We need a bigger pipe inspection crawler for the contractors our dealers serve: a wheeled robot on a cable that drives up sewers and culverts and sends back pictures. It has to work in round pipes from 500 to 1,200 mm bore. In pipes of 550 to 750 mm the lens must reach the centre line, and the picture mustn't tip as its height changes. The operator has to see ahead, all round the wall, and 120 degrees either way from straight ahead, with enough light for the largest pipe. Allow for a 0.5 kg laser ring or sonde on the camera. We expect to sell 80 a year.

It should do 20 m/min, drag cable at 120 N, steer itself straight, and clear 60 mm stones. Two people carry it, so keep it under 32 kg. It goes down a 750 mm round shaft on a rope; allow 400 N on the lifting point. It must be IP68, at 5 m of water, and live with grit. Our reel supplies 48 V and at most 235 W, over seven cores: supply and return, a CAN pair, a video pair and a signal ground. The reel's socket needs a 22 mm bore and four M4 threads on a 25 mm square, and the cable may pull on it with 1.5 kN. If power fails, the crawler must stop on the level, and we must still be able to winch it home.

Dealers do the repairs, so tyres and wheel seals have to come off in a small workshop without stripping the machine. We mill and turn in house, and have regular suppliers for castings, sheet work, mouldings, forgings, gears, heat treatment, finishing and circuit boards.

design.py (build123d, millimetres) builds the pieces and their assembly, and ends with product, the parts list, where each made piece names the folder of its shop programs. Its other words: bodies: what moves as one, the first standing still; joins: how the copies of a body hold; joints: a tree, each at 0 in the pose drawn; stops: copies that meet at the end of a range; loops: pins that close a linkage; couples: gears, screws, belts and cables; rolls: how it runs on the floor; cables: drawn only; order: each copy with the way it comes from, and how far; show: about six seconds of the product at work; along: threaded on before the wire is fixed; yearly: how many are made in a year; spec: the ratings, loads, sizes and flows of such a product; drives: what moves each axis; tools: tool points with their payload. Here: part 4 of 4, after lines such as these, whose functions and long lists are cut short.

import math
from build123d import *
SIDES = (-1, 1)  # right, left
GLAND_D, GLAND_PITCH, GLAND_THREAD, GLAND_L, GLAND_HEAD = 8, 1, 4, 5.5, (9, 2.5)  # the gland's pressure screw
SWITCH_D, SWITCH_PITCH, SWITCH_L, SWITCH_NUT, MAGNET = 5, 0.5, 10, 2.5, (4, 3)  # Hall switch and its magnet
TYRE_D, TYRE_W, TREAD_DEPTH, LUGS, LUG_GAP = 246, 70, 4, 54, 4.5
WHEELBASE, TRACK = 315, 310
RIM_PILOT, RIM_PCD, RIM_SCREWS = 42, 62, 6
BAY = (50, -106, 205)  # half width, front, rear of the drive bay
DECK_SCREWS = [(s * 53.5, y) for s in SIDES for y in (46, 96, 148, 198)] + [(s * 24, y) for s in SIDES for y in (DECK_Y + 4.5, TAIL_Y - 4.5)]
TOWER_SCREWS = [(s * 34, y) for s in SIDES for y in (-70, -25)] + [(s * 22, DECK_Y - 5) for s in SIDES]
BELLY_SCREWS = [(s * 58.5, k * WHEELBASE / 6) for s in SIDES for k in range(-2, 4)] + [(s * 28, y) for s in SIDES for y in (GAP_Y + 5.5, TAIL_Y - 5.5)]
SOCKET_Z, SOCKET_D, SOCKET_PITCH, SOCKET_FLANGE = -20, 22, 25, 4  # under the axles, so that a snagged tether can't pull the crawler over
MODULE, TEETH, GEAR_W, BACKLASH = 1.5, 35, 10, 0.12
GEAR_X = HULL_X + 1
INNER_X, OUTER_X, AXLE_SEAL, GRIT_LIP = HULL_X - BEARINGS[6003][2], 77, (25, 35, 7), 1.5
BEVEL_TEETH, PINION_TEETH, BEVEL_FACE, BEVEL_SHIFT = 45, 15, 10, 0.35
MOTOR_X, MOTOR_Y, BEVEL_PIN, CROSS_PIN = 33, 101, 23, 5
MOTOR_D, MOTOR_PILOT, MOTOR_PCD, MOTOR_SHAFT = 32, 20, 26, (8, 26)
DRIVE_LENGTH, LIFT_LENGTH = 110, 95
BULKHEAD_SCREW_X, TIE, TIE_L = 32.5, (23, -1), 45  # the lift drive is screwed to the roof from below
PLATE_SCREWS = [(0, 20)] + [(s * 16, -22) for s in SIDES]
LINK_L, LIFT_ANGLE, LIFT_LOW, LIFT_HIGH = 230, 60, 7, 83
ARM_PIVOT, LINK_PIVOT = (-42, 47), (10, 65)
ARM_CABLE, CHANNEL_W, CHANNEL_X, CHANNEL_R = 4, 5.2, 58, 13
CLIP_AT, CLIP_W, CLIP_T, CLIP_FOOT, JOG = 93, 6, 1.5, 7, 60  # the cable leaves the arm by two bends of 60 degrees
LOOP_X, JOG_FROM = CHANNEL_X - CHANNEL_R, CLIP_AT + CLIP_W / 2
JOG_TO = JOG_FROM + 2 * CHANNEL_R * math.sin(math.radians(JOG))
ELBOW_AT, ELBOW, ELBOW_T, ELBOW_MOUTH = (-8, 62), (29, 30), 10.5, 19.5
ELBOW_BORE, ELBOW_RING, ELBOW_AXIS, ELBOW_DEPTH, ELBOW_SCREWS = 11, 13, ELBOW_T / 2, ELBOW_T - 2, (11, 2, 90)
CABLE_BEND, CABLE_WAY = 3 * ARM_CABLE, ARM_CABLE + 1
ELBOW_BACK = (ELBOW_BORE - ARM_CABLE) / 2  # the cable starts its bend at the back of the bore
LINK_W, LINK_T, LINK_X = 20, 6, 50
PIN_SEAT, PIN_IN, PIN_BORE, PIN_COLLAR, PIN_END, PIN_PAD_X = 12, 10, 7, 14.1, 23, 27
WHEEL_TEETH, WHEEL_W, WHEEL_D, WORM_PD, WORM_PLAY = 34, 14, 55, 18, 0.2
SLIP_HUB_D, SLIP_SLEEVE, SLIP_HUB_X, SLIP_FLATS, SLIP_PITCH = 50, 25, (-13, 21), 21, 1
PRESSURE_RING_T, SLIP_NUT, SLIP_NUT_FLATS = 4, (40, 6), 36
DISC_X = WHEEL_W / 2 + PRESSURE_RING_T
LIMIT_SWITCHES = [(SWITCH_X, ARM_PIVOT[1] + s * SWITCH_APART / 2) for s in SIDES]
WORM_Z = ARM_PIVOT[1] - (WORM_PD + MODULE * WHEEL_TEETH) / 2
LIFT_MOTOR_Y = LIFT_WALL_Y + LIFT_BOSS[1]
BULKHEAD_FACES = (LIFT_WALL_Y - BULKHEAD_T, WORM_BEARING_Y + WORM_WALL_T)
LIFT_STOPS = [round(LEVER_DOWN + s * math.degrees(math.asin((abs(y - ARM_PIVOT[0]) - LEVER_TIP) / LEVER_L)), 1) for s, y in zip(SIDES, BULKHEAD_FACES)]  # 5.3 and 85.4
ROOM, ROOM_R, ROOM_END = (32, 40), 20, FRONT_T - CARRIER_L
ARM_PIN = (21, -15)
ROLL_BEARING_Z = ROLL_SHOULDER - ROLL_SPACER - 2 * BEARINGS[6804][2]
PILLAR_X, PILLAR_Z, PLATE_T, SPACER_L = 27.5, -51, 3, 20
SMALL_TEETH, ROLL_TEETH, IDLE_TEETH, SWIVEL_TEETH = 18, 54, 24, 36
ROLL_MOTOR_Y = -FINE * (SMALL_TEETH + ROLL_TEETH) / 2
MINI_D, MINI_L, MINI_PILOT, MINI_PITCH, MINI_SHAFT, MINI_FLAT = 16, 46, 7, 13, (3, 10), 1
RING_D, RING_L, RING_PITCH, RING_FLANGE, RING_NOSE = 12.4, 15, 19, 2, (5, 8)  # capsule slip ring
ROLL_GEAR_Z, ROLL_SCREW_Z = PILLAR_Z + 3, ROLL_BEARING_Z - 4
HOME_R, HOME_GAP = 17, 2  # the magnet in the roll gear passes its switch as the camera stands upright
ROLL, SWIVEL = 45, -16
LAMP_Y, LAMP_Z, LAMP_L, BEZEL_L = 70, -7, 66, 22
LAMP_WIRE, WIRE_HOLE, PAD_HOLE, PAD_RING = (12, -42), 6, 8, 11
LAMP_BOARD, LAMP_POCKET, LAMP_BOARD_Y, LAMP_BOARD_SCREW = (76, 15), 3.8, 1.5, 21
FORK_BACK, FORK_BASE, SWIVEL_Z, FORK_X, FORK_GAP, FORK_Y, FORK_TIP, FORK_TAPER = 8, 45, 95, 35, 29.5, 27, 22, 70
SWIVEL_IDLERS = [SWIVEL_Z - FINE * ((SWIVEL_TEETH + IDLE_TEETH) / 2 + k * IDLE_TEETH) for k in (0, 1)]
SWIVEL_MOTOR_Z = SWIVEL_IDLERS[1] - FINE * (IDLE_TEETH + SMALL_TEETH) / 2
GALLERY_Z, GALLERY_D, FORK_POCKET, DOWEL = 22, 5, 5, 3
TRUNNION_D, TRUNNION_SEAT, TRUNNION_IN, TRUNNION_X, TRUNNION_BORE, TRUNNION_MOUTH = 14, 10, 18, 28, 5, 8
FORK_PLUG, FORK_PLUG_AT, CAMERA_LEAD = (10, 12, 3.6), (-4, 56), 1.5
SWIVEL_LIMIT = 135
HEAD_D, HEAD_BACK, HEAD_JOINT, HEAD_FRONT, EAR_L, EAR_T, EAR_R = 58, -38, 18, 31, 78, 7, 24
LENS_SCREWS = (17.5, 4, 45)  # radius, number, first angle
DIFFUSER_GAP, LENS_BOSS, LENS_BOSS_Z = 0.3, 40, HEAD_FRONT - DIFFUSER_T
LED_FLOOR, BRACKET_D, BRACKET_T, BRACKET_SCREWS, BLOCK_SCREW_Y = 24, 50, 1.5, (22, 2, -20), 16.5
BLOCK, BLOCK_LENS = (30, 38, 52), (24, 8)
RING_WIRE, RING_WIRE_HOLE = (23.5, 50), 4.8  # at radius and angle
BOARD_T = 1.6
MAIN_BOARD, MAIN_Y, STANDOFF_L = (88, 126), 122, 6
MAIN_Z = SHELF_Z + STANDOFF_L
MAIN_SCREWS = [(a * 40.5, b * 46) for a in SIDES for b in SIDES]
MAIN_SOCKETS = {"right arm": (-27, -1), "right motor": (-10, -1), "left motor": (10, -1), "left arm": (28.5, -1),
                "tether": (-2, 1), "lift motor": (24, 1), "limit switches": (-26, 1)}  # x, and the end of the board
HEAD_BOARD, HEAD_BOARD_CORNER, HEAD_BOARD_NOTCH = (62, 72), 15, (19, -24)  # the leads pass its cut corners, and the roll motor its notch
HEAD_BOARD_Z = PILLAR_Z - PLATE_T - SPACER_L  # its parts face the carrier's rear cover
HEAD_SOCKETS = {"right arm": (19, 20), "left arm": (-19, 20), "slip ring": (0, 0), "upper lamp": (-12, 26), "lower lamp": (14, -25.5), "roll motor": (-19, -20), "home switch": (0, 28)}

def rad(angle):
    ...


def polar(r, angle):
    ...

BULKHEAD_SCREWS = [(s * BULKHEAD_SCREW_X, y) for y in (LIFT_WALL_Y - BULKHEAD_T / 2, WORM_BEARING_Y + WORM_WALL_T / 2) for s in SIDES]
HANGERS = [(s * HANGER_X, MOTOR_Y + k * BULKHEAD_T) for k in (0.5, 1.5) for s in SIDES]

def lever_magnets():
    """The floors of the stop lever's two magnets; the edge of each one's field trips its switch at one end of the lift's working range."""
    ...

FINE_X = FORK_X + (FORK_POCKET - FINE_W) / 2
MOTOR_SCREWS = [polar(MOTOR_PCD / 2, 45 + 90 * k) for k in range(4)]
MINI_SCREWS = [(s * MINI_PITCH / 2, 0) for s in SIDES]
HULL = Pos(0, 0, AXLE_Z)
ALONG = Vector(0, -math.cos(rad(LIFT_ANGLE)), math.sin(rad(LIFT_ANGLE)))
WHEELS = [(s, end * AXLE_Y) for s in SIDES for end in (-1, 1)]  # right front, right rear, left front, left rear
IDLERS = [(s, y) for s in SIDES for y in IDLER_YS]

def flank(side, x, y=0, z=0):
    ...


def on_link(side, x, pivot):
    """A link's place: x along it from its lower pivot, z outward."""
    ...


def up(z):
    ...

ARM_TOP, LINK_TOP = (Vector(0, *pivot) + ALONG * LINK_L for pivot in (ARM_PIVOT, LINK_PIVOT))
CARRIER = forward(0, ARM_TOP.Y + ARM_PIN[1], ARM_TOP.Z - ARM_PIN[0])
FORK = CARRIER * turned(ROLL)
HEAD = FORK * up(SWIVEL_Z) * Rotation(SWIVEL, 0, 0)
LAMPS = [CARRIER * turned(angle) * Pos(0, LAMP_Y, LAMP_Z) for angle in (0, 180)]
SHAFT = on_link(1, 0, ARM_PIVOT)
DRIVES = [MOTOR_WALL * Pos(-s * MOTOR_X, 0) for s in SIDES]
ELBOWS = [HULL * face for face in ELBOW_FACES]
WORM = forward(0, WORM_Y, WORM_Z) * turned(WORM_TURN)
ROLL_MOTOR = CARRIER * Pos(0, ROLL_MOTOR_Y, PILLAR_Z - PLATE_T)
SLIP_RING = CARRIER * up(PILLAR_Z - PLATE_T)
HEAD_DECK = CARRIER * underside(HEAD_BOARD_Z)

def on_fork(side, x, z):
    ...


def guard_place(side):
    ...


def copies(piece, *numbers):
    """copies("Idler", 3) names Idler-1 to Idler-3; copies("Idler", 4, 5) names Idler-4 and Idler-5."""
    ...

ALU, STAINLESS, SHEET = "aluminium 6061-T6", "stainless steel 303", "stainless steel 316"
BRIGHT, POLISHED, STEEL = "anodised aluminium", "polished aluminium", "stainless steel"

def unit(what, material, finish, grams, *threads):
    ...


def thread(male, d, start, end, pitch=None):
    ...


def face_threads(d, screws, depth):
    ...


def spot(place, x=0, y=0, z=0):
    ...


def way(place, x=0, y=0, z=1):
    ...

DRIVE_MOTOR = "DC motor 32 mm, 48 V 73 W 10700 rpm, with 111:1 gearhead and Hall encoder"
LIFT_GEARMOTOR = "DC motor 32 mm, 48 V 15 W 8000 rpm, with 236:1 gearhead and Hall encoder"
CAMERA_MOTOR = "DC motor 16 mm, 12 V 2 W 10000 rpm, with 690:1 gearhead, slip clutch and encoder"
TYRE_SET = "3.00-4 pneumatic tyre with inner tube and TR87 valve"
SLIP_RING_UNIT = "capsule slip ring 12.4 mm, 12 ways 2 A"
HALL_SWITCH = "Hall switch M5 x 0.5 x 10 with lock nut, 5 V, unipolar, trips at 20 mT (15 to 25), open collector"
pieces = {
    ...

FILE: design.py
    "Link bush": unit("polymer plain bush 10 x 12 x 6", "acetal (POM)", "black plastic", 0.3), "Arm bush": unit("polymer flanged plain bush 12 x 14 x 9, flange 17", "acetal (POM)", "black plastic", 0.7),
    "Bevel gear": unit("hardened stock bevel gear, module 1.5, 45 teeth, bored 17 and cross drilled", "steel C45", "steel", 200),
    "Bevel pinion": unit("hardened stock bevel pinion, module 1.5, 15 teeth, bored 8 with keyway, hub ground to 15", "steel C45", "steel", 26),
    "Worm wheel": unit("throated stock worm wheel, module 1.5, 34 teeth, for a worm of 18 mm, bored 25 and faced", "phosphor bronze", "bronze", 195),
    "Disc spring": unit("disc spring 50 x 25.4 x 2.5, DIN 2093 group 2, pressed from 3.9 to 3 high", "spring steel", "blackened steel", 29),
    "Hall switch": unit(HALL_SWITCH, STAINLESS, STEEL, 2, thread(True, SWITCH_D, (0, 0, 0), (0, 0, -SWITCH_L), SWITCH_PITCH)),
    "Switch nut": unit(HALL_SWITCH, STAINLESS, STEEL, 0.5, thread(False, SWITCH_D, (0, 0, 0), (0, 0, SWITCH_NUT), SWITCH_PITCH)),
    "Drive motor": unit(DRIVE_MOTOR, "steel C45", "black paint", 480, *face_threads(3, MOTOR_SCREWS, 6)), "Drive motor shaft": unit(DRIVE_MOTOR, "steel C45", "steel", 13),
    "Lift motor": unit(LIFT_GEARMOTOR, "steel C45", "black paint", 380, *face_threads(3, MOTOR_SCREWS, 6)), "Lift motor shaft": unit(LIFT_GEARMOTOR, "steel C45", "steel", 13),
    "Camera motor": unit(CAMERA_MOTOR, "steel C45", "steel", 52, *face_threads(2, MINI_SCREWS, 4)), "Camera motor shaft": unit(CAMERA_MOTOR, "steel C45", "steel", 1),
    "Tyre": unit(TYRE_SET, "rubber NR", "black rubber", 760), "Inner tube": unit(TYRE_SET, "rubber", "black rubber", 160), "Tyre valve": unit(TYRE_SET, "brass C360", "brass", 10),
    "Slip ring": unit(SLIP_RING_UNIT, "PC", "black plastic", 6), "Slip ring rotor": unit(SLIP_RING_UNIT, "PC", "black plastic", 2),
    "Fill valve": unit("nitrogen fill valve M10 x 1 with O-ring and cap", SHEET, STEEL, 45, thread(True, 10, (0, 0, 0), (0, 0, -9), 1)),
    "Camera valve": unit("nitrogen fill valve M6 with O-ring and cap", "brass C360", "nickel", 12, thread(True, 6, (0, 0, 0), (0, 0, -6))),
    "Purge plug": unit("screw plug M6 with O-ring and hexagon socket", SHEET, STEEL, 2.6, thread(True, 6, (0, 0, 0), (0, 0, -6))),  # lets the air out as the nitrogen goes in
    "Lowering eye": unit("eye bolt M6, 0.75 kN", SHEET, STEEL, 26, thread(True, 6, (0, 0, 0), (0, 0, -9.5))),
    "Warning sign": unit("self-adhesive polycarbonate sign 60 x 12 x 0.5, 'Cut the power before reaching in'", "PC", "#f7c600 plastic", 0.4),
    "Tether socket": unit("keyed underwater flange socket, 7 pins 10 A, pull 1.5 kN", SHEET, STEEL, 95),
    "Spacer": unit("hexagon spacer M3 x 20, male and female", "brass C360", "brass", 4.5, thread(True, 3, (0, 0, 0), (0, 0, -8)), thread(False, 3, (0, 0, SPACER_L), (0, 0, SPACER_L - 7))),
    "Stand-off": unit("hexagon spacer M3 x 6, male and female", "brass C360", "brass", 1.4, thread(True, 3, (0, 0, 0), (0, 0, -6)), thread(False, 3, (0, 0, STANDOFF_L), (0, 0, STANDOFF_L - 5))),
    "Tie rod": unit("hexagon spacer M5 x 45, male and female", STAINLESS, STEEL, 19, thread(True, 5, (0, 0, 0), (0, 0, -8)), thread(False, 5, (0, 0, TIE_L), (0, 0, TIE_L - 11))),
    "Camera block": unit("colour zoom camera block, 10 x optical, autofocus, 12 V 3 W", "ABS", "black plastic", 80, *face_threads(2, [(0, s * BLOCK_SCREW_Y) for s in SIDES], 5)),
    "Reflector": unit("LED reflector 25 mm, 30 degrees", "PC", "chrome", 1),
    "Lamp glass": unit("toughened frosted glass disc 27 x 3", "glass", "#d5e6f7 plastic", 5),
    "Window": unit("sapphire window 28 x 2", "glass", "clear", 5),
}
pieces["Slip hub"]["threads"] = [thread(True, SLIP_SLEEVE, (0, 0, DISC_X + 1), (0, 0, SLIP_HUB_X[1]), SLIP_PITCH)]
pieces["Slip hub nut"]["threads"] = [thread(False, SLIP_SLEEVE, (0, 0, 0), (0, 0, SLIP_NUT[1]), SLIP_PITCH)]

HANDS = ("right", "left")
AXLES = ["Front axle-1", "Rear axle-1", "Front axle-2", "Rear axle-2"]
WHEEL_JOINTS = [f"{hand} {end} wheel" for hand in HANDS for end in ("front", "rear")]
IDLER_JOINTS = [f"{hand} idler {k}" for hand in HANDS for k in range(1, 6)]
bodies = {"hull": ["Hull-1"]}
joints, couples, joins = [], [], []


def hinge(name, on, members, place, axis, **more):
    bodies[name] = members
    joints.append({"name": name, "type": "hinge", "on": on, "moves": name, "at": spot(place), "axis": list(axis), **more})


def mesh(follower, driver, ratio, *between):
    couples.append({"follows": follower, "drive": driver, "ratio": ratio, "between": list(between)})


def pressed(*pairs):
    joins.extend([a, b, "press"] for a, b in pairs)


def bonded(*pairs):
    joins.extend([a, b, "glue"] for a, b in pairs)


ACROSS = (1, 0, 0)
for k, ((s, y), name, axle) in enumerate(zip(WHEELS, WHEEL_JOINTS, AXLES), 1):
    turning = ("Axle gear", "Gear key", "Hull bearing inner", "Wheel bearing inner", "Wear sleeve", "Sleeve seal", "Hub", "Hub key", "Wheel washer", "Wheel nut", "Rim", "Tyre", "Inner tube", "Tyre valve")
    bevel = [f"{piece}-{k // 2}" for piece in ("Bevel gear", "Cross pin")] * (y > 0)
    hinge(name, "hull", [axle, *(f"{piece}-{k}" for piece in turning), *copies("Rim screw", RIM_SCREWS * (k - 1) + 1, RIM_SCREWS * k), *bevel], flank(s, OUTER_X, y), ACROSS)
    pressed((f"Hull bearing inner-{k}", axle), (f"Wheel bearing outer-{k}", f"Cartridge-{k}"),
            (f"Axle seal-{k}", f"Cartridge-{k}"), (f"Axle seal-{k + 4}", f"Cartridge-{k}"), (f"Axle gear-{k}", axle), (f"Gear key-{k}", axle), (f"Hub key-{k}", axle))
    pressed((f"Tyre-{k}", f"Rim-{k}"))  # the tube's 2 bar press the beads against rim and hub
    bonded((f"Tyre valve-{k}", f"Inner tube-{k}"))  # vulcanised in by the tube's maker
for k, ((s, y), name) in enumerate(zip(IDLERS, IDLER_JOINTS), 1):
    hinge(name, "hull", [f"Idler-{k}", f"Idler bearing outer-{k}"], flank(s, GEAR_X + GEAR_W / 2, y), ACROSS)
    pressed((f"Idler pin-{k}", "Hull-1"), (f"Idler bearing inner-{k}", f"Idler pin-{k}"), (f"Idler bearing outer-{k}", f"Idler-{k}"))
for k, (s, hand) in enumerate(zip(SIDES, HANDS), 1):
    hinge(f"{hand} motor", "hull", [f"Drive motor shaft-{k}", f"Bevel pinion-{k}", f"Pinion key-{k}", f"Pinion bearing inner-{k}"], DRIVES[k - 1], (0, 1, 0))
    mesh(f"{hand} motor", f"{hand} rear wheel", -s * BEVEL_TEETH / PINION_TEETH, f"Bevel pinion-{k}", f"Bevel gear-{k}")
    train = [(f"{hand} rear wheel", f"Axle gear-{2 * k}"), *((f"{hand} idler {i}", f"Idler-{5 * k - 5 + i}") for i in range(5, 0, -1)), (f"{hand} front wheel", f"Axle gear-{2 * k - 1}")]
    for (driver, driving), (follower, driven) in zip(train, train[1:]):
        mesh(follower, driver, -1, driven, driving)
    pressed((f"Pinion bearing inner-{k}", f"Bevel pinion-{k}"), (f"Pinion bearing outer-{k}", "Pinion plate-1"), (f"Plate dowel-{k}", "Motor bulkhead-1"),
            (f"Cross pin-{k}", f"Rear axle-{k}"), (f"Lift bearing inner-{k}", "Lift shaft-1"), (f"Lift bearing outer-{k}", "Hull-1"), (f"Lift seal-{k}", "Hull-1"),
            (f"Arm bush-{k}", "Carrier-1"), (f"Link bush-{k}", f"Rear link-{k}"), (f"Link bush-{k + 2}", f"Rear link-{k}"), (f"Hollow pin-{k}", f"{hand.title()} arm-1"),
            (f"Roll bearing inner-{k}", "Spindle-1"), (f"Roll bearing outer-{k}", "Roll housing-1"),
            (f"Swivel bush-{k}", "Fork-1"), (f"Idler dowel-{k}", "Fork-1"))
    bonded((f"Camera pinion-{k}", f"Camera motor shaft-{k}"), (f"Fork cap-{k}", f"Fork cover-{k}"), (f"Magnet-{k}", "Stop lever-1"), (f"Elbow potting-{k}", f"Cable elbow-{k}"))
pressed(("Worm bearing inner-1", "Worm-1"), ("Worm bearing outer-1", "Worm bulkhead-1"), ("Needle bearing-1", "Lift bulkhead-1"), ("Roll seal-1", "Roll housing-1"), ("Stop peg-1", "Swivel gear-1"),
        ("Spindle sleeve-1", "Spindle-1"), ("Slip ring rotor-1", "Spindle sleeve-1"), ("Trunnion grommet-1", "Wire trunnion-1"), ("Shaft key-1", "Lift shaft-1"))
bonded(("Magnet-3", "Roll gear-1"), ("Fork plug-1", "Fork-1"), ("Warning sign-1", "Hull-1"), ("Warning sign-2", "Hull-1"))
bonded(("Ring board-1", "Head bezel-1"), ("Diffuser-1", "Head bezel-1"))  # the ring light is potted in clear silicone, which seals its leads and lets the diffuser grow; the potting is not drawn

# Limit switches end the lift's travel at 7 and 83 degrees, and give the encoder its zero. Past them the stop lever meets a bulkhead, and the slip hub gives at 30 N m, as it does at a knock.
hinge("lift", "hull", ["Lift shaft-1", "Worm wheel-1", "Slip hub-1", "Pressure ring-1", "Disc spring-1", "Slip hub nut-1", "Stop lever-1", "Shaft key-1", "Right arm-1", "Left arm-1", *copies("Magnet", 2), *copies("Set screw", 2),
                       *copies("Pin circlip", 2), *copies("Thrust washer", 2), *copies("Gland screw", 3, 4),
                       *copies("Lift bearing inner", 2), *copies("Circlip", 2), *copies("Hollow pin", 2), *copies("Pin seal", 2), *copies("Cable seal", 3, 4), *copies("Arm cover", 2), *copies("Cover screw", 6),
                       *copies("Cable guard", 2), *copies("Guard screw", 4), *copies("Cable clip", 2), *copies("Clip screw", 2), *copies("Pivot washer", 5, 6), *copies("Arm screw", 2)],
      SHAFT, (-1, 0, 0), range=[stop - LIFT_ANGLE for stop in LIFT_STOPS])
hinge("worm", "hull", ["Lift motor shaft-1", "Worm-1", "Pinion key-3", "Worm bearing inner-1", "Worm washer-1", "Worm screw-1"], WORM, (0, -1, 0))
mesh("worm", "lift", -WHEEL_TEETH, "Worm-1", "Worm wheel-1")
for k, (s, hand) in enumerate(zip(SIDES, HANDS), 1):
    hinge(f"{hand} link", "hull", [f"Rear link-{k}", f"Link bush-{k}", f"Link bush-{k + 2}"], flank(s, LINK_X + LINK_T / 2, *LINK_PIVOT), (-1, 0, 0))
LAMP_PARTS = {"Lamp body": 1, "Lamp cap": 1, "Lamp cap seal": 1, "Lamp cap screw": 2, "Lamp bezel": 1, "Lamp seal": 1, "Lamp board": 1, "Lamp board screw": 2, "Reflector": 3, "Lamp glass": 3, "Glass seal": 3, "Lamp face": 1, "Bezel screw": 4, "Pad seal": 1, "Lamp screw": 2}
hinge("carrier", "lift", ["Carrier-1", "Carrier cover-1", "Roll housing-1", "Roll seal-1", "Motor plate-1", "Camera motor-1", "Slip ring-1", "Head board-1", "Hall switch-3", "Switch nut-3", "Outer spacer-1",
                          *copies("Carrier seal", 2), *copies("Arm bush", 2), *copies("Housing screw", 8), *copies("Roll bearing outer", 2), "Roll keeper-1", *copies("Keeper screw", 2), *copies("Camera motor screw", 2),
                          *copies("Slip ring screw", 2), *copies("Spacer", 2), *copies("Board screw", 5, 6), *copies("Pivot sleeve", 3, 4), *copies("Pivot washer", 3, 4), *copies("Pivot screw", 3, 4),
                          *(copy for piece, count in LAMP_PARTS.items() for copy in copies(piece, 2 * count))], HULL * Pos(ARM_TOP), ACROSS)
hinge("camera roll", "carrier", ["Fork-1", "Spindle-1", "Spindle sleeve-1", *copies("Swivel bush", 2), *copies("Trunnion seal", 2), "Roll gear-1", "Roll set screw-1", "Spindle seal-1", "Camera valve-1", "Purge plug-1", "Slip ring rotor-1", "Camera motor-2", *copies("Camera motor screw", 3, 4),
                          "Inner spacer-1", "Spindle circlip-1", "Magnet-3", "Fork plug-1", *copies("Roll bearing inner", 2), *copies("Spindle screw", 4), *copies("Fork seal", 2), *copies("Fork cover", 2), *copies("Fork cap", 2), *copies("Fork screw", 8), *copies("Idler dowel", 2)],
      CARRIER * up(ROLL_BEARING_Z / 2), way(CARRIER))
hinge("roll motor", "carrier", ["Camera motor shaft-1", "Camera pinion-1"], ROLL_MOTOR, way(CARRIER))
mesh("roll motor", "camera roll", -ROLL_TEETH / SMALL_TEETH, "Camera pinion-1", "Roll gear-1")
SWIVEL_AXIS = way(FORK, 1, 0, 0)
hinge("swivel", "camera roll", ["Head shell-1", "Swivel gear-1", "Stop peg-1", "Wire trunnion-1", "Trunnion grommet-1", "Window seal-1", "Head seal-1", "Camera block-1", "Camera bracket-1", "Head bezel-1", "Ring board-1", "Lens ring-1", "Diffuser-1", "Window-1",
                         *copies("Seat seal", 2), *copies("Trunnion screw", 2), *copies("Lens screw", LENS_SCREWS[1]), *copies("Bracket screw", 4), *copies("Head screw", 4)],
      HEAD, SWIVEL_AXIS, range=[s * SWIVEL_LIMIT - SWIVEL for s in SIDES])
for k, z in enumerate(SWIVEL_IDLERS, 1):
    hinge(f"swivel idler {k}", "camera roll", [f"Swivel idler-{k}"], on_fork(-1, FINE_X, z), SWIVEL_AXIS)
hinge("swivel motor", "camera roll", ["Camera motor shaft-2", "Camera pinion-2"], on_fork(-1, FORK_GAP, SWIVEL_MOTOR_Z), SWIVEL_AXIS)
mesh("swivel idler 1", "swivel", -SWIVEL_TEETH / IDLE_TEETH, "Swivel idler-1", "Swivel gear-1")
mesh("swivel idler 2", "swivel idler 1", -1, "Swivel idler-2", "Swivel idler-1")
mesh("swivel motor", "swivel idler 2", -IDLE_TEETH / SMALL_TEETH, "Camera pinion-2", "Swivel idler-2")


# Supply: the tether brings 48 V from the reel, 4.9 A with everything at its rating; the stop button on the reel cuts it, and with it every drive. The low voltage needs no earth.
#   48 V: behind a 7 A fuse and a surge diode, three MOSFET bridges with shunts and current amplifiers feed the two drive motors (1.9 A) and the lift motor (0.4 A), each by a six-core lead with its encoder.
#   Brakes: without power, two relays drop out and short the drive motors through 4.7 ohm, so the crawler stops but can still be winched back. The lift's worm locks itself.
#   12 V, 3 A: a step-down converter on the main board, with a choke for 4.6 A; it goes up both arms, with the CAN pair in the right one and the video and its own return in the left.
#   12 V on the head board: two DRV8871 bridges for roll and swivel (0.2 A each), a dimmer for each lamp bar (0.75 A) and for the ring light (0.1 A), and the camera block (0.25 A) through the slip ring.
#   5 V on the main board: controller, CAN port, encoders, the lift's two limit switches, tilt sensor, the hull's pressure sensor, and the driver that puts the video on a balanced pair.
#   5 V on the head board: controller, CAN port, encoders, the roll's home switch, and the camera's pressure sensor.
#   The tether's seven cores: 48 V and its return, the CAN pair, the video pair, and a signal ground for the reel's isolated CAN port.
#   TVS diodes guard the CAN pair on both boards, and the video pair at the tether. The right arm's plugs have four ways and the left arm's five, so they can't be swapped.
#   Leads are threaded with their contacts crimped on; the contacts then snap into their plugs.
# Nitrogen, 0.5 bar over the air: the lid's valve fills hull and gear cases; the fork's valve fills fork and head, and through the slit in the spindle's sleeve the carrier and both lamp bars.
def lead(d, *points, finish="black rubber"):
    """A cable through (body, place, point, direction)."""
    return {"d": d, "finish": finish, "through": [[body, spot(place, *point), way(place, *heading)] for body, place, point, heading in points]}


def wires(*points):
    """A Hall switch's supply, signal and return, side by side."""
    return [lead(1, *[(body, Pos(x, 0) * place, *rest) for body, place, *rest in points], finish=f"{colour} plastic") for x, colour in ((-1.1, "red"), (0, "white"), (1.1, "black"))]


def within(body, place, *points):
    return [(body, place, point, heading) for point, heading in points]


def plugged(name, x, y):
    """Past the head board's edge at (x, y), and round into its socket."""
    edge, socket = Vector(x, y, HEAD_PLUG), Vector(*HEAD_SOCKETS[name], HEAD_PLUG)
    crest = (edge + socket) / 2 + Vector(0, 0, (socket - edge).length / 2)
    return within("carrier", HEAD_DECK, ((x, y, 0), ZP), (edge, ZP), (crest, socket - edge), (socket, ZN))


def coil(quarters):
    """The camera's lead lies in two loose turns round the swivel axis, and winds up like a clock spring."""
    for k in quarters:
        r, angle = COIL[0] + (COIL[1] - COIL[0]) * k / 8, 180 - 90 * k
        yield (*polar(r, angle), COIL_X), (*polar(1, angle - 90), 0)


XP, XN, YP, YN, ZP, ZN = (1, 0, 0), (-1, 0, 0), (0, 1, 0), (0, -1, 0), (0, 0, 1), (0, 0, -1)
PLUG_Z, MAIN_FRONT, MAIN_REAR = MAIN_Z + BOARD_T + 3, MAIN_Y - MAIN_BOARD[1] / 2, MAIN_Y + MAIN_BOARD[1] / 2
HEAD_PLUG, COIL, COIL_X = BOARD_T + 8, (14.5, 8), FORK_X + 3
TETHER_X, LIFT_PLUG_X, LIMITS_X = (MAIN_SOCKETS[name][0] for name in ("tether", "lift motor", "limit switches"))
cables = [
    lead(5, *within("hull", HULL, ((0, BAY[2], SOCKET_Z), YN), ((0, BAY[2] - 15, SOCKET_Z + 15), ZP), ((TETHER_X, MAIN_REAR + 14, PLUG_Z - 15), ZP), ((TETHER_X, MAIN_REAR - 1, PLUG_Z), YN))),
    lead(3, *within("hull", HULL, ((LIFT_PLUG_X, MAIN_REAR - 1, PLUG_Z), YP), ((LIFT_PLUG_X, MAIN_REAR + 11, PLUG_Z - 10), ZN), ((LIFT_PLUG_X, MAIN_REAR + 1, PLUG_Z - 20), YN),
                    ((0, LIFT_MOTOR_Y + LIFT_LENGTH + 12, PLUG_Z - 20), YN), ((0, LIFT_MOTOR_Y + LIFT_LENGTH - 4, WORM_Z + MOTOR_D / 2 - 1), ZN))),
]
for s, (x, z) in zip(SIDES, LIMIT_SWITCHES):
    run, plug = -4 + 1.7 * s, LIMITS_X + 1.7 * s
    cables += wires(*within("hull", HULL, ((x, BULKHEAD_FACES[0] + SWITCH_L, z), YP), ((run, 35, PLUG_Z - 14), YP), ((run, MAIN_FRONT + 10, PLUG_Z - 14), YP), ((plug, MAIN_REAR + 1, PLUG_Z - 14), YP),
                            ((plug, MAIN_REAR + 8, PLUG_Z - 7), ZP), ((plug, MAIN_REAR - 1, PLUG_Z), YN)))
for s, hand, elbow in zip(SIDES, HANDS, ELBOWS):
    x, arm = MAIN_SOCKETS[f"{hand} motor"][0], on_link(s, 0, ARM_PIVOT)
    cables.append(lead(3, *within("hull", HULL, ((x, MAIN_FRONT + 1, PLUG_Z), YN), ((x, MAIN_FRONT - 10, PLUG_Z - 11), ZN), ((s * 21, 34, 25), YN), ((s * 22, 8, 25), YN),
                                  ((s * 26.5, MOTOR_Y - DRIVE_LENGTH + 4, 13.5), (s * 0.43, 0, -0.9)))))
    # The arm's cable has a polyurethane jacket and an aramid braid. From gland to clip it is a free loop of 107 round the lift's axis, which spans 101 at the lowest lift.
    x, (y, z), bend = MAIN_SOCKETS[f"{hand} arm"][0], ELBOW_AT, CABLE_BEND
    y += ELBOW_BACK
    cables.append(lead(ARM_CABLE,
                       *within("hull", HULL, ((x, MAIN_FRONT + 1, PLUG_Z), YN), ((s * 22, MAIN_FRONT - 11.5, PLUG_Z - bend), (-0.4 * s, 0, -1)), ((s * 16, 35, PLUG_Z - 2 * bend), YN),
                               ((s * 7, y + bend, z - 2 * bend), YN), ((s * 7, y, z - bend), ZP), ((s * (7 + bend), y, z), (s, 0, 0))),
                       *within("hull", elbow, ((-ELBOW_BACK, 0, ELBOW_AXIS - bend), ZP), ((bend - ELBOW_BACK, 0, ELBOW_AXIS), XP), ((ELBOW_MOUTH + GLAND_HEAD[1], 0, ELBOW_AXIS), XP),
                               ((ELBOW_MOUTH + 2 * bend, 0, ELBOW_AXIS), XP)),
                       *within("lift", arm, ((JOG_FROM - CLIP_W, 0, LOOP_X), XP), ((JOG_FROM, 0, LOOP_X), XP), (((JOG_FROM + JOG_TO) / 2, 0, (LOOP_X + CHANNEL_X) / 2), (1, 0, math.tan(rad(JOG)))),
                               ((JOG_TO, 0, CHANNEL_X), XP), ((LINK_L - CHANNEL_R, 0, CHANNEL_X), XP), ((LINK_L, 0, CHANNEL_X - CHANNEL_R), ZN), ((LINK_L, 0, PIN_END - GLAND_HEAD[1]), ZN))))
    # Its jacket ends past the gland, which turns with the arm; the four loose cores twist over 90 of free length.
    cables.append(lead(2.5, *within("lift", arm, ((LINK_L, 0, PIN_END - GLAND_HEAD[1]), ZN)), *within("carrier", CARRIER, ((s * 13, ARM_PIN[0] + 5, ARM_PIN[1] - 9), (0, 0.3, -1))), *plugged(f"{hand} arm", -s * 20.5, 35), finish="grey plastic"))
for s, name, place in zip((1, -1), ("upper lamp", "lower lamp"), LAMPS):
    x, z = LAMP_WIRE
    cables.append(lead(2, *within("carrier", place, ((x, LAMP_BOARD_Y, -LAMP_POCKET), ZN), ((x, LAMP_BOARD_Y, z + 6.2), ZN), ((x, LAMP_BOARD_Y - 6.2, z), YN), ((x, ROOM[1] + 3 - LAMP_Y, z), YN),
                                  ((x, ROOM[1] - 3.2 - LAMP_Y, z - 6.2), ZN)), *plugged(name, -s * x, s * (HEAD_BOARD[1] / 2 + 1.3))))
ROTOR_END, ROLL_PLUG = PILLAR_Z - PLATE_T + RING_L + RING_NOSE[1], HEAD_SOCKETS["roll motor"]
cables += [
    lead(2, *within("carrier", HEAD_DECK, ((1 - MINI_D / 2, ROLL_MOTOR_Y, MINI_L - SPACER_L - 4), XN), ((*ROLL_PLUG, HEAD_PLUG), ZN))),
    *wires(*within("carrier", CARRIER, ((0, HOME_R, ROLL_GEAR_Z - HOME_GAP - SWITCH_L), ZN), ((0, HOME_R + 10, HEAD_BOARD_Z + 4.5), YP)), *plugged("home switch", 0, HEAD_BOARD[1] / 2 + 1.8)),
    lead(2.5, *within("carrier", SLIP_RING, ((0, 0, -RING_FLANGE), ZN)), *plugged("slip ring", 0, -17.5)),
    lead(CAMERA_LEAD, *within("camera roll", FORK, ((0, -0.9, ROTOR_END), ZP), ((0, -0.9, GALLERY_Z - 5), ZP), ((5, -0.9, GALLERY_Z), XP), ((COIL_X - 5, -0.9, GALLERY_Z), XP), ((COIL_X, -0.9, GALLERY_Z + 5), ZP),
                      ((FORK_X + 1.5, FORK_PLUG_AT[0], FORK_PLUG_AT[1] - FORK_PLUG[1] / 2), ZP))),
    lead(CAMERA_LEAD, *within("camera roll", FORK, ((FORK_X + 1.5, FORK_PLUG_AT[0], FORK_PLUG_AT[1] + FORK_PLUG[1] / 2), ZP)), *within("camera roll", on_fork(1, 0, SWIVEL_Z), *coil(range(8))),
         *within("swivel", on_fork(1, 0, SWIVEL_Z), *coil([8]), ((-3.5, 4, COIL_X), XP), ((1, 1.5, COIL_X - 5), ZN), ((0, 0, TRUNNION_X - 2), ZN), ((0, 0, BLOCK[0] / 2), ZN))),
    lead(1.5, *within("camera roll", FORK, ((0, 0.9, ROTOR_END), ZP), ((0, 0.9, GALLERY_Z - 5), ZP), ((5, 0.9, GALLERY_Z), XP), ((COIL_X - 5, 0.9, GALLERY_Z), XP),
                      ((COIL_X, 0.9, GALLERY_Z + 6.5), ZP), ((COIL_X - 5, 0.9, SWIVEL_MOTOR_Z), XN), ((MINI_L - FORK_GAP, 0.9, SWIVEL_MOTOR_Z), XN))),
    lead(1, *within("swivel", HEAD, ((BLOCK[0] / 2 - 2.5, BLOCK[1] / 2 - 2.5, HEAD_JOINT - 10), (1, 1, 2)), ((*polar(*RING_WIRE), HEAD_JOINT), ZP), ((*polar(*RING_WIRE), LED_FLOOR), ZP))),
]


def put(names, direction=None, travel=0):
    step = {"put": [names] if isinstance(names, str) else names}
    return step | ({"from": list(direction), "travel": travel} if direction else {})


def from_inside(name, side):
    """Through the carrier's open front, and outward onto an arm's pivot."""
    return {"put": [name], "path": [[-10 * side, 0, 0], [0, -30, 0]]}


def group(name, *steps):
    return {"group": name, "steps": list(steps)}


def bearing(name, k):
    return [f"{name} inner-{k}", f"{name} outer-{k}"]


AHEAD, BEHIND, LENS_WAY = YN, YP, way(HEAD)
order = [put("Hull-1")]

# Lift shaft, through the worm wheel's slip hub and the stop lever
order += [group("lift shaft", put("Lift shaft-1"), put("Shaft key-1", ALONG, 15)),
          group("slip hub", put("Slip hub-1"), put("Worm wheel-1", XP, 35), put("Pressure ring-1", XP, 20), put("Disc spring-1", XP, 15), put("Slip hub nut-1", XP, 15)),
          group("stop lever", put("Stop lever-1"), *(put(f"Magnet-{k}", way(SHAFT * floor), 15) for k, floor in enumerate(lever_magnets(), 1))),
          put("@slip hub", ZP, 70), put("@stop lever", ZP, 70), put("@lift shaft", XP, 130), put(copies("Set screw", 2), ALONG, 50)]
for k, s in enumerate(SIDES, 1):
    order += [put(bearing("Lift bearing", k), (s, 0, 0), 45), put(f"Circlip-{k}", (s, 0, 0), 40), put(f"Lift seal-{k}", (s, 0, 0), 40)]

# Axles, with the bevel gears on the rear ones
for k, ((s, y), axle) in enumerate(zip(WHEELS, AXLES), 1):
    out = (s, 0, 0)
    order += [group(f"axle {k}", put(axle), put(f"Gear key-{k}", (0, s, 0), 15), put(f"Axle gear-{k}", (-s, 0, 0), 80), put(bearing("Hull bearing", k), (-s, 0, 0), 70))]
    order += [put(f"Bevel gear-{k // 2}", ZP, 120)] * (y > 0) + [put(f"@axle {k}", out, 70)] + [put(f"Cross pin-{k // 2}", ZP, 100)] * (y > 0)

# Gearmotors on their bulkheads; the drive unit is slid along until the bevel gears have their backlash, and the worm gets its thrust bearing before it slides onto its gearmotor
order += [group("pinions", put("Pinion plate-1"), *(step for k in (1, 2) for step in (put(bearing("Pinion bearing", k), BEHIND, 15), put(f"Bevel pinion-{k}", BEHIND, 20)))),
          group("drive motors", put("Motor bulkhead-1"), put(copies("Plate dowel", 2), BEHIND, 15), *(step for k in (1, 2) for step in (
              put([f"Drive motor-{k}", f"Drive motor shaft-{k}"], AHEAD, 35), put(copies("Motor screw", 4 * k - 3, 4 * k), BEHIND, 30), put(f"Pinion key-{k}", XN, 10))),
                put("@pinions", BEHIND, 25), put(copies("Plate screw", len(PLATE_SCREWS)), BEHIND, 20)),
          {"put": ["@drive motors"], "path": [[0, -14, 0], [0, 0, -80]]}, put(copies("Hanger screw", len(HANGERS)), ZP, 45),
          group("worm bearing", put("Worm bulkhead-1"), put(bearing("Worm bearing", 1), AHEAD, 15), put("Worm keeper-1", AHEAD, 10), put(copies("Thrust screw", 4), AHEAD, 20)),
          group("worm", put("Worm-1"), put("@worm bearing", AHEAD, 20), put("Worm washer-1", AHEAD, 10), put("Worm screw-1", AHEAD, 20)),
          group("lift motor", put(["Lift motor-1", "Lift motor shaft-1"]), put("Pinion key-3", way(WORM, 1, 0, 0), 10)),
          group("lift drive", put("Lift bulkhead-1"), put("Needle bearing-1", AHEAD, 15), put(copies("Hall switch", 2), BEHIND, 20), put(copies("Switch nut", 2), BEHIND, 10), put("@lift motor", BEHIND, 35),
                put(copies("Lift motor screw", 4), AHEAD, 30), put(copies("Tie rod", 2), AHEAD, 15), put("@worm", AHEAD, 30), put(copies("Tie screw", 2), AHEAD, 30)),
          put("@lift drive", ZN, 105), put(copies("Bulkhead screw", len(BULKHEAD_SCREWS)), ZN, 90)]

# Camera block and bezel
order += [group("bezel", put("Head bezel-1"), put("Ring board-1", LENS_WAY, 15), put("Diffuser-1", LENS_WAY, 10), put("Window seal-1", LENS_WAY, 10), put("Window-1", LENS_WAY, 10),
                put("Lens ring-1", LENS_WAY, 10), put(copies("Lens screw", LENS_SCREWS[1]), LENS_WAY, 15)),
          group("camera block", put("Camera block-1"), put("Camera bracket-1", LENS_WAY, 15), put(copies("Bracket screw", 2), LENS_WAY, 15))]

# Fork: the empty shell is hung in it first, and the camera's lead is drawn out through the wire trunnion as the block goes in
fork_sides = [way(FORK, s, 0, 0) for s in SIDES]


def close_fork(k):
    out = fork_sides[k - 1]
    return put(f"Fork seal-{k}", out, 10), put(f"Fork cover-{k}", out, 10), put(copies("Fork screw", 4 * k - 3, 4 * k), out, 25), put(f"Fork cap-{k}", out, 10)


order += [group("swivel gear", put("Swivel gear-1"), put("Stop peg-1", fork_sides[0], 10), put("Seat seal-1", fork_sides[1], 12)),
          group("wire trunnion", put("Wire trunnion-1"), put("Seat seal-2", fork_sides[0], 12)),
          group("spindle", put("Spindle-1"), put("Spindle sleeve-1", BEHIND, 25)),
          group("fork", put("Fork-1"), *(put(f"{piece}-{k}", out, 10) for k, out in enumerate(fork_sides, 1) for piece in ("Trunnion seal", "Swivel bush")),
                put(["Camera motor-2", "Camera motor shaft-2"], fork_sides[1], 80), put(copies("Camera motor screw", 3, 4), fork_sides[0], 15),
                put("Camera pinion-2", fork_sides[0], 10), put(copies("Idler dowel", 2), fork_sides[0], 10), put("Head shell-1", AHEAD, 70), put("@swivel gear", fork_sides[0], 25),
                put("@wire trunnion", fork_sides[1], 25), put(copies("Trunnion screw", 2), LENS_WAY, 25), put("@camera block", LENS_WAY, 65), put(copies("Bracket screw", 3, 4), LENS_WAY, 15),
                put("Trunnion grommet-1", fork_sides[1], 25), put("Head seal-1", LENS_WAY, 15), put("@bezel", LENS_WAY, 20), put(copies("Head screw", 4), LENS_WAY, 30), put("Swivel idler-1", fork_sides[0], 10), put("Swivel idler-2", fork_sides[0], 10), *close_fork(1),
                put(["Camera valve-1", "Purge plug-1"], way(FORK, 0, 1, 0), 15), put("Spindle seal-1", BEHIND, 10), put("@spindle", BEHIND, 10), put(copies("Spindle screw", 4), BEHIND, 70))]

# Roll unit; the fork's left cover goes on when the slip ring's leads are plugged in under it
order += [group("motor plate", put("Motor plate-1"), put(["Camera motor-1", "Camera motor shaft-1"], BEHIND, 15), put(copies("Camera motor screw", 2), AHEAD, 15), put("Camera pinion-1", AHEAD, 10),
                put(["Slip ring-1", "Slip ring rotor-1"], BEHIND, 30), put(copies("Slip ring screw", 2), BEHIND, 55), put("Hall switch-3", BEHIND, 10), put("Switch nut-3", BEHIND, 15)),
          group("roll housing", put("Roll housing-1"), put(bearing("Roll bearing", 1), BEHIND, 50), put("Outer spacer-1", BEHIND, 45), put("Inner spacer-1", BEHIND, 45), put(bearing("Roll bearing", 2), BEHIND, 30),
                put("Roll keeper-1", BEHIND, 20), put(copies("Keeper screw", 2), BEHIND, 25), put("Roll seal-1", AHEAD, 12)),
          group("roll gear", put("Roll gear-1"), put("Magnet-3", BEHIND, 10)),
          group("camera", put("@fork"), put("@roll housing", BEHIND, 60), put("@roll gear", BEHIND, 20), put("Spindle circlip-1", BEHIND, 10), put("Roll set screw-1", way(FORK, 1, 0, 0), 50),
                put("@motor plate", BEHIND, 30), put(copies("Spacer", 2), BEHIND, 15), put("Fork plug-1", fork_sides[1], 10), *close_fork(2))]

# Lamp bars and carrier
for k in (1, 2):
    three = (3 * k - 2, 3 * k)
    order += [group(f"lamp {k}", put(f"Lamp body-{k}"), put(f"Lamp board-{k}", AHEAD, 10), put(copies("Lamp board screw", 2 * k - 1, 2 * k), AHEAD, 15), put(f"Lamp seal-{k}", AHEAD, 10),
                    put(f"Lamp bezel-{k}", AHEAD, 10), put(copies("Reflector", *three), AHEAD, 30), put(copies("Glass seal", *three), AHEAD, 10), put(copies("Lamp glass", *three), AHEAD, 10),
                    put(f"Lamp face-{k}", AHEAD, 10), put(copies("Bezel screw", 4 * k - 3, 4 * k), AHEAD, 40),
                    put(f"Lamp cap seal-{k}", BEHIND, 10), put(f"Lamp cap-{k}", BEHIND, 10), put(copies("Lamp cap screw", 2 * k - 1, 2 * k), BEHIND, 20))]
order += [group("carrier", put("Carrier-1"), *(step for k, s in enumerate(SIDES, 1) for step in (from_inside(f"Arm bush-{k}", s), put(f"Pivot sleeve-{k + 2}", (s, 0, 0), 10))),
                *(step for k, out in ((1, ZP), (2, ZN)) for step in (put(f"Pad seal-{k}", out, 10), put(f"@lamp {k}", out, 10), put(copies("Lamp screw", 2 * k - 1, 2 * k), out, 50))))]

# Elbows, arms and links, with the carrier between them
for k, (s, hand) in enumerate(zip(SIDES, HANDS), 1):
    out, inward, front = (s, 0, 0), (-s, 0, 0), way(guard_place(s))
    order += [group(f"{hand} elbow", put(f"Cable elbow-{k}"), put(f"Cable seal-{k}", AHEAD, 15), put(f"Gland screw-{k}", AHEAD, 10), put(f"Elbow potting-{k}") | {"in_place": "poured"}, put(f"Elbow seal-{k}", inward, 10)),
              put(f"@{hand} elbow", out, 10), put(copies("Elbow screw", 2 * k - 1, 2 * k), out, 20),
              group(f"{hand} arm", put(f"{hand.title()} arm-1"), put(f"Hollow pin-{k}", inward, 15), put(f"Thrust washer-{k}", inward, 20), put(f"Pin seal-{k}", inward, 20),
                    put(f"Cable seal-{k + 2}", inward, 15), put(f"Gland screw-{k + 2}", inward, 10), put(f"Cable clip-{k}", inward, 10),
                    put(f"Clip screw-{k}", inward, 15), put(f"Cable guard-{k}", front, 15), put(copies("Guard screw", 2 * k - 1, 2 * k), front, 20)),
              put(f"@{hand} arm", out, 30), put(f"Pivot washer-{k + 4}", out, 15), put(f"Arm screw-{k}", out, 25), put(f"Arm cover-{k}", out, 10), put(copies("Cover screw", 3 * k - 2, 3 * k), out, 15)]
    order += [put("@carrier", XP, 25)] * (s < 0) + [from_inside(f"Pin circlip-{k}", s)]
for k, (s, hand) in enumerate(zip(SIDES, HANDS), 1):
    out = (s, 0, 0)
    order += [group(f"{hand} link", put(f"Rear link-{k}"), put([f"Link bush-{k}", f"Link bush-{k + 2}"], out, 10)), put(f"Pivot sleeve-{k}", out, 30), put(f"@{hand} link", out, 20),
              put([f"Pivot washer-{k}", f"Pivot washer-{k + 2}"], out, 15), put([f"Pivot screw-{k}", f"Pivot screw-{k + 2}"], out, 40)]

# The camera goes in from the front. The head board goes in from behind, past the leads of arms and lamps, which are then plugged into its open side
order += [put("Carrier seal-1", AHEAD, 10), put("@camera", AHEAD, 110), put(copies("Housing screw", 4), AHEAD, 140),
          put("Head board-1", BEHIND, 35), put(copies("Board screw", 5, 6), BEHIND, 35), put("Carrier seal-2", BEHIND, 20), put("Carrier cover-1", BEHIND, 25), put(copies("Housing screw", 5, 8), BEHIND, 30)]

# Gear trains, cases and cartridges
for k, (s, y) in enumerate(IDLERS, 1):
    order += [group(f"idler {k}", put(f"Idler-{k}"), put(bearing("Idler bearing", k), (s, 0, 0), 15)), put(f"Idler pin-{k}", (s, 0, 0), 20), put(f"@idler {k}", (s, 0, 0), 20)]
for k, s in enumerate(SIDES, 1):
    order += [group(f"gear case {k}", put(f"Gear case-{k}"), put(f"Case seal-{k}", (-s, 0, 0), 10)), put(f"@gear case {k}", (s, 0, 0), 95), put(copies("Case screw", 8 * k - 7, 8 * k), (s, 0, 0), 25)]
for k, (s, y) in enumerate(WHEELS, 1):
    out = (s, 0, 0)
    order += [group(f"cartridge {k}", put(f"Cartridge-{k}"), put(f"Axle seal-{k}", (-s, 0, 0), 35), put(f"Axle seal-{k + 4}", (-s, 0, 0), 30), put(f"Wear sleeve-{k}", (-s, 0, 0), 35),
                    put(f"Sleeve seal-{k}", (-s, 0, 0), 20), put(bearing("Wheel bearing", k), (-s, 0, 0), 20)),
              put(f"Cartridge seal-{k}", out, 80), put(f"@cartridge {k}", out, 80), put(copies("Cartridge screw", 4 * k - 3, 4 * k), out, 35), put(f"Hub key-{k}", (0, s, 0), 15)]

# Electrics and lids
order += [group("socket", put("Tether socket-1"), put("Socket seal-1", AHEAD, 20), put("Spigot seal-1", AHEAD, 15)), put("@socket", BEHIND, 20), put(copies("Socket screw", 4), BEHIND, 35),
          put(copies("Stand-off", len(MAIN_SCREWS)), ZP, 30), put("Main board-1", ZP, 30), put(copies("Board screw", 4), ZP, 30), put("Belly seal-1", ZN, 10), put("Belly plate-1", ZN, 10), put(copies("Belly screw", len(BELLY_SCREWS)), ZN, 20),
          put(["Deck seal-1", "Tower seal-1"], ZP, 10), put("Deck lid-1", ZP, 15), put("Tower lid-1", ZP, 15), put(copies("Lid screw", len(DECK_SCREWS + TOWER_SCREWS)), ZP, 20),
          put(["Fill valve-1", "Lowering eye-1"], ZP, 15), put(copies("Warning sign", 2), ZP, 15)]

# Wheels; their nuts are tightened to 20 N m
for k, (s, y) in enumerate(WHEELS, 1):
    out = (s, 0, 0)
    order += [group(f"wheel {k}", put(f"Hub-{k}"), put([f"Tyre-{k}", f"Inner tube-{k}", f"Tyre valve-{k}"], out, 40), put(f"Rim-{k}", out, 55), put(copies("Rim screw", RIM_SCREWS * (k - 1) + 1, RIM_SCREWS * k), out, 65)),
              put(f"@wheel {k}", out, 55), put(f"Wheel washer-{k}", out, 65), put(f"Wheel nut-{k}", out, 65)]

product = {
    "name": "Pipe inspection crawler",
    "yearly": 80,
    "pieces": pieces,
    "bodies": bodies,
    "joins": joins,
    "joints": joints,
    "couples": couples,
    "stops": [*({"joint": "swivel", "at": s * SWIVEL_LIMIT - SWIVEL, "between": ["Stop peg-1", "Fork cover-1"]} for s in SIDES),
              *({"joint": "lift", "at": stop - LIFT_ANGLE, "between": ["Stop lever-1", wall]} for stop, wall in zip(LIFT_STOPS, ("Lift bulkhead-1", "Worm bulkhead-1")))],
    "loops": [{"between": [f"{hand} link", "carrier"], "at": spot(HULL * Pos(LINK_TOP), s * (LINK_X + LINK_T / 2)), "axis": ACROSS} for s, hand in zip(SIDES, HANDS)],
    "drives": [
        # 0.065 N m x 111 x 3 at 66 %; 10700 rpm / 333 = 32 rpm, 25 m a minute
        *({"joint": f"{hand} rear wheel", "by": [f"Drive motor-{k}", f"Drive motor shaft-{k}"], "rated": 14, "peak": 22, "speed": 190, "brake": False} for k, hand in enumerate(HANDS, 1)),
        {"joint": "lift", "by": ["Lift motor-1", "Lift motor shaft-1"], "rated": 20, "peak": 30, "speed": 6, "brake": False},
        # the slip clutch passes 0.45 N m
        {"joint": "camera roll", "by": ["Camera motor-1", "Camera motor shaft-1"], "rated": 1, "peak": 1.25, "speed": 29, "brake": False},
        {"joint": "swivel", "by": ["Camera motor-2", "Camera motor shaft-2"], "rated": 0.6, "peak": 0.75, "speed": 43, "brake": False},
    ],
    "tools": [{"on": "Window-1", "at": spot(HEAD, z=LENS_BOSS_Z), "payload_kg": 0.5}],
    "rolls": {"along": AHEAD, "wheels": [[name, f"Tyre-{k}"] for k, name in enumerate(WHEEL_JOINTS, 1)]},
    "cables": cables,  # but for the switches' wires, each is a lead of several cores; the tether and its reel are left out
    "order": order,
    "show": [
        {"move": {"lift": LIFT_LOW - LIFT_ANGLE}, "seconds": 1},
        {"light": True, "seconds": 0.3},
        {"move": {"roll": 400}, "seconds": 1.5},
        {"move": {"lift": LIFT_HIGH - LIFT_ANGLE, "swivel": 90}, "seconds": 1.5},
        {"move": {"camera roll": 360}, "seconds": 1.5},
        {"move": {"lift": 0, "swivel": 0}, "seconds": 1},
    ],
    "spec": {"grams": 26000, "volts": 48, "watts": 235, "ip": 68,
             "size": [TRACK + TYRE_W, WHEELBASE + TYRE_D, None],
             "loads": [{"on": "Tether socket-1", "newtons": 1500, "way": BEHIND}, {"on": "Lowering eye-1", "newtons": 400, "way": ZP}]},
}
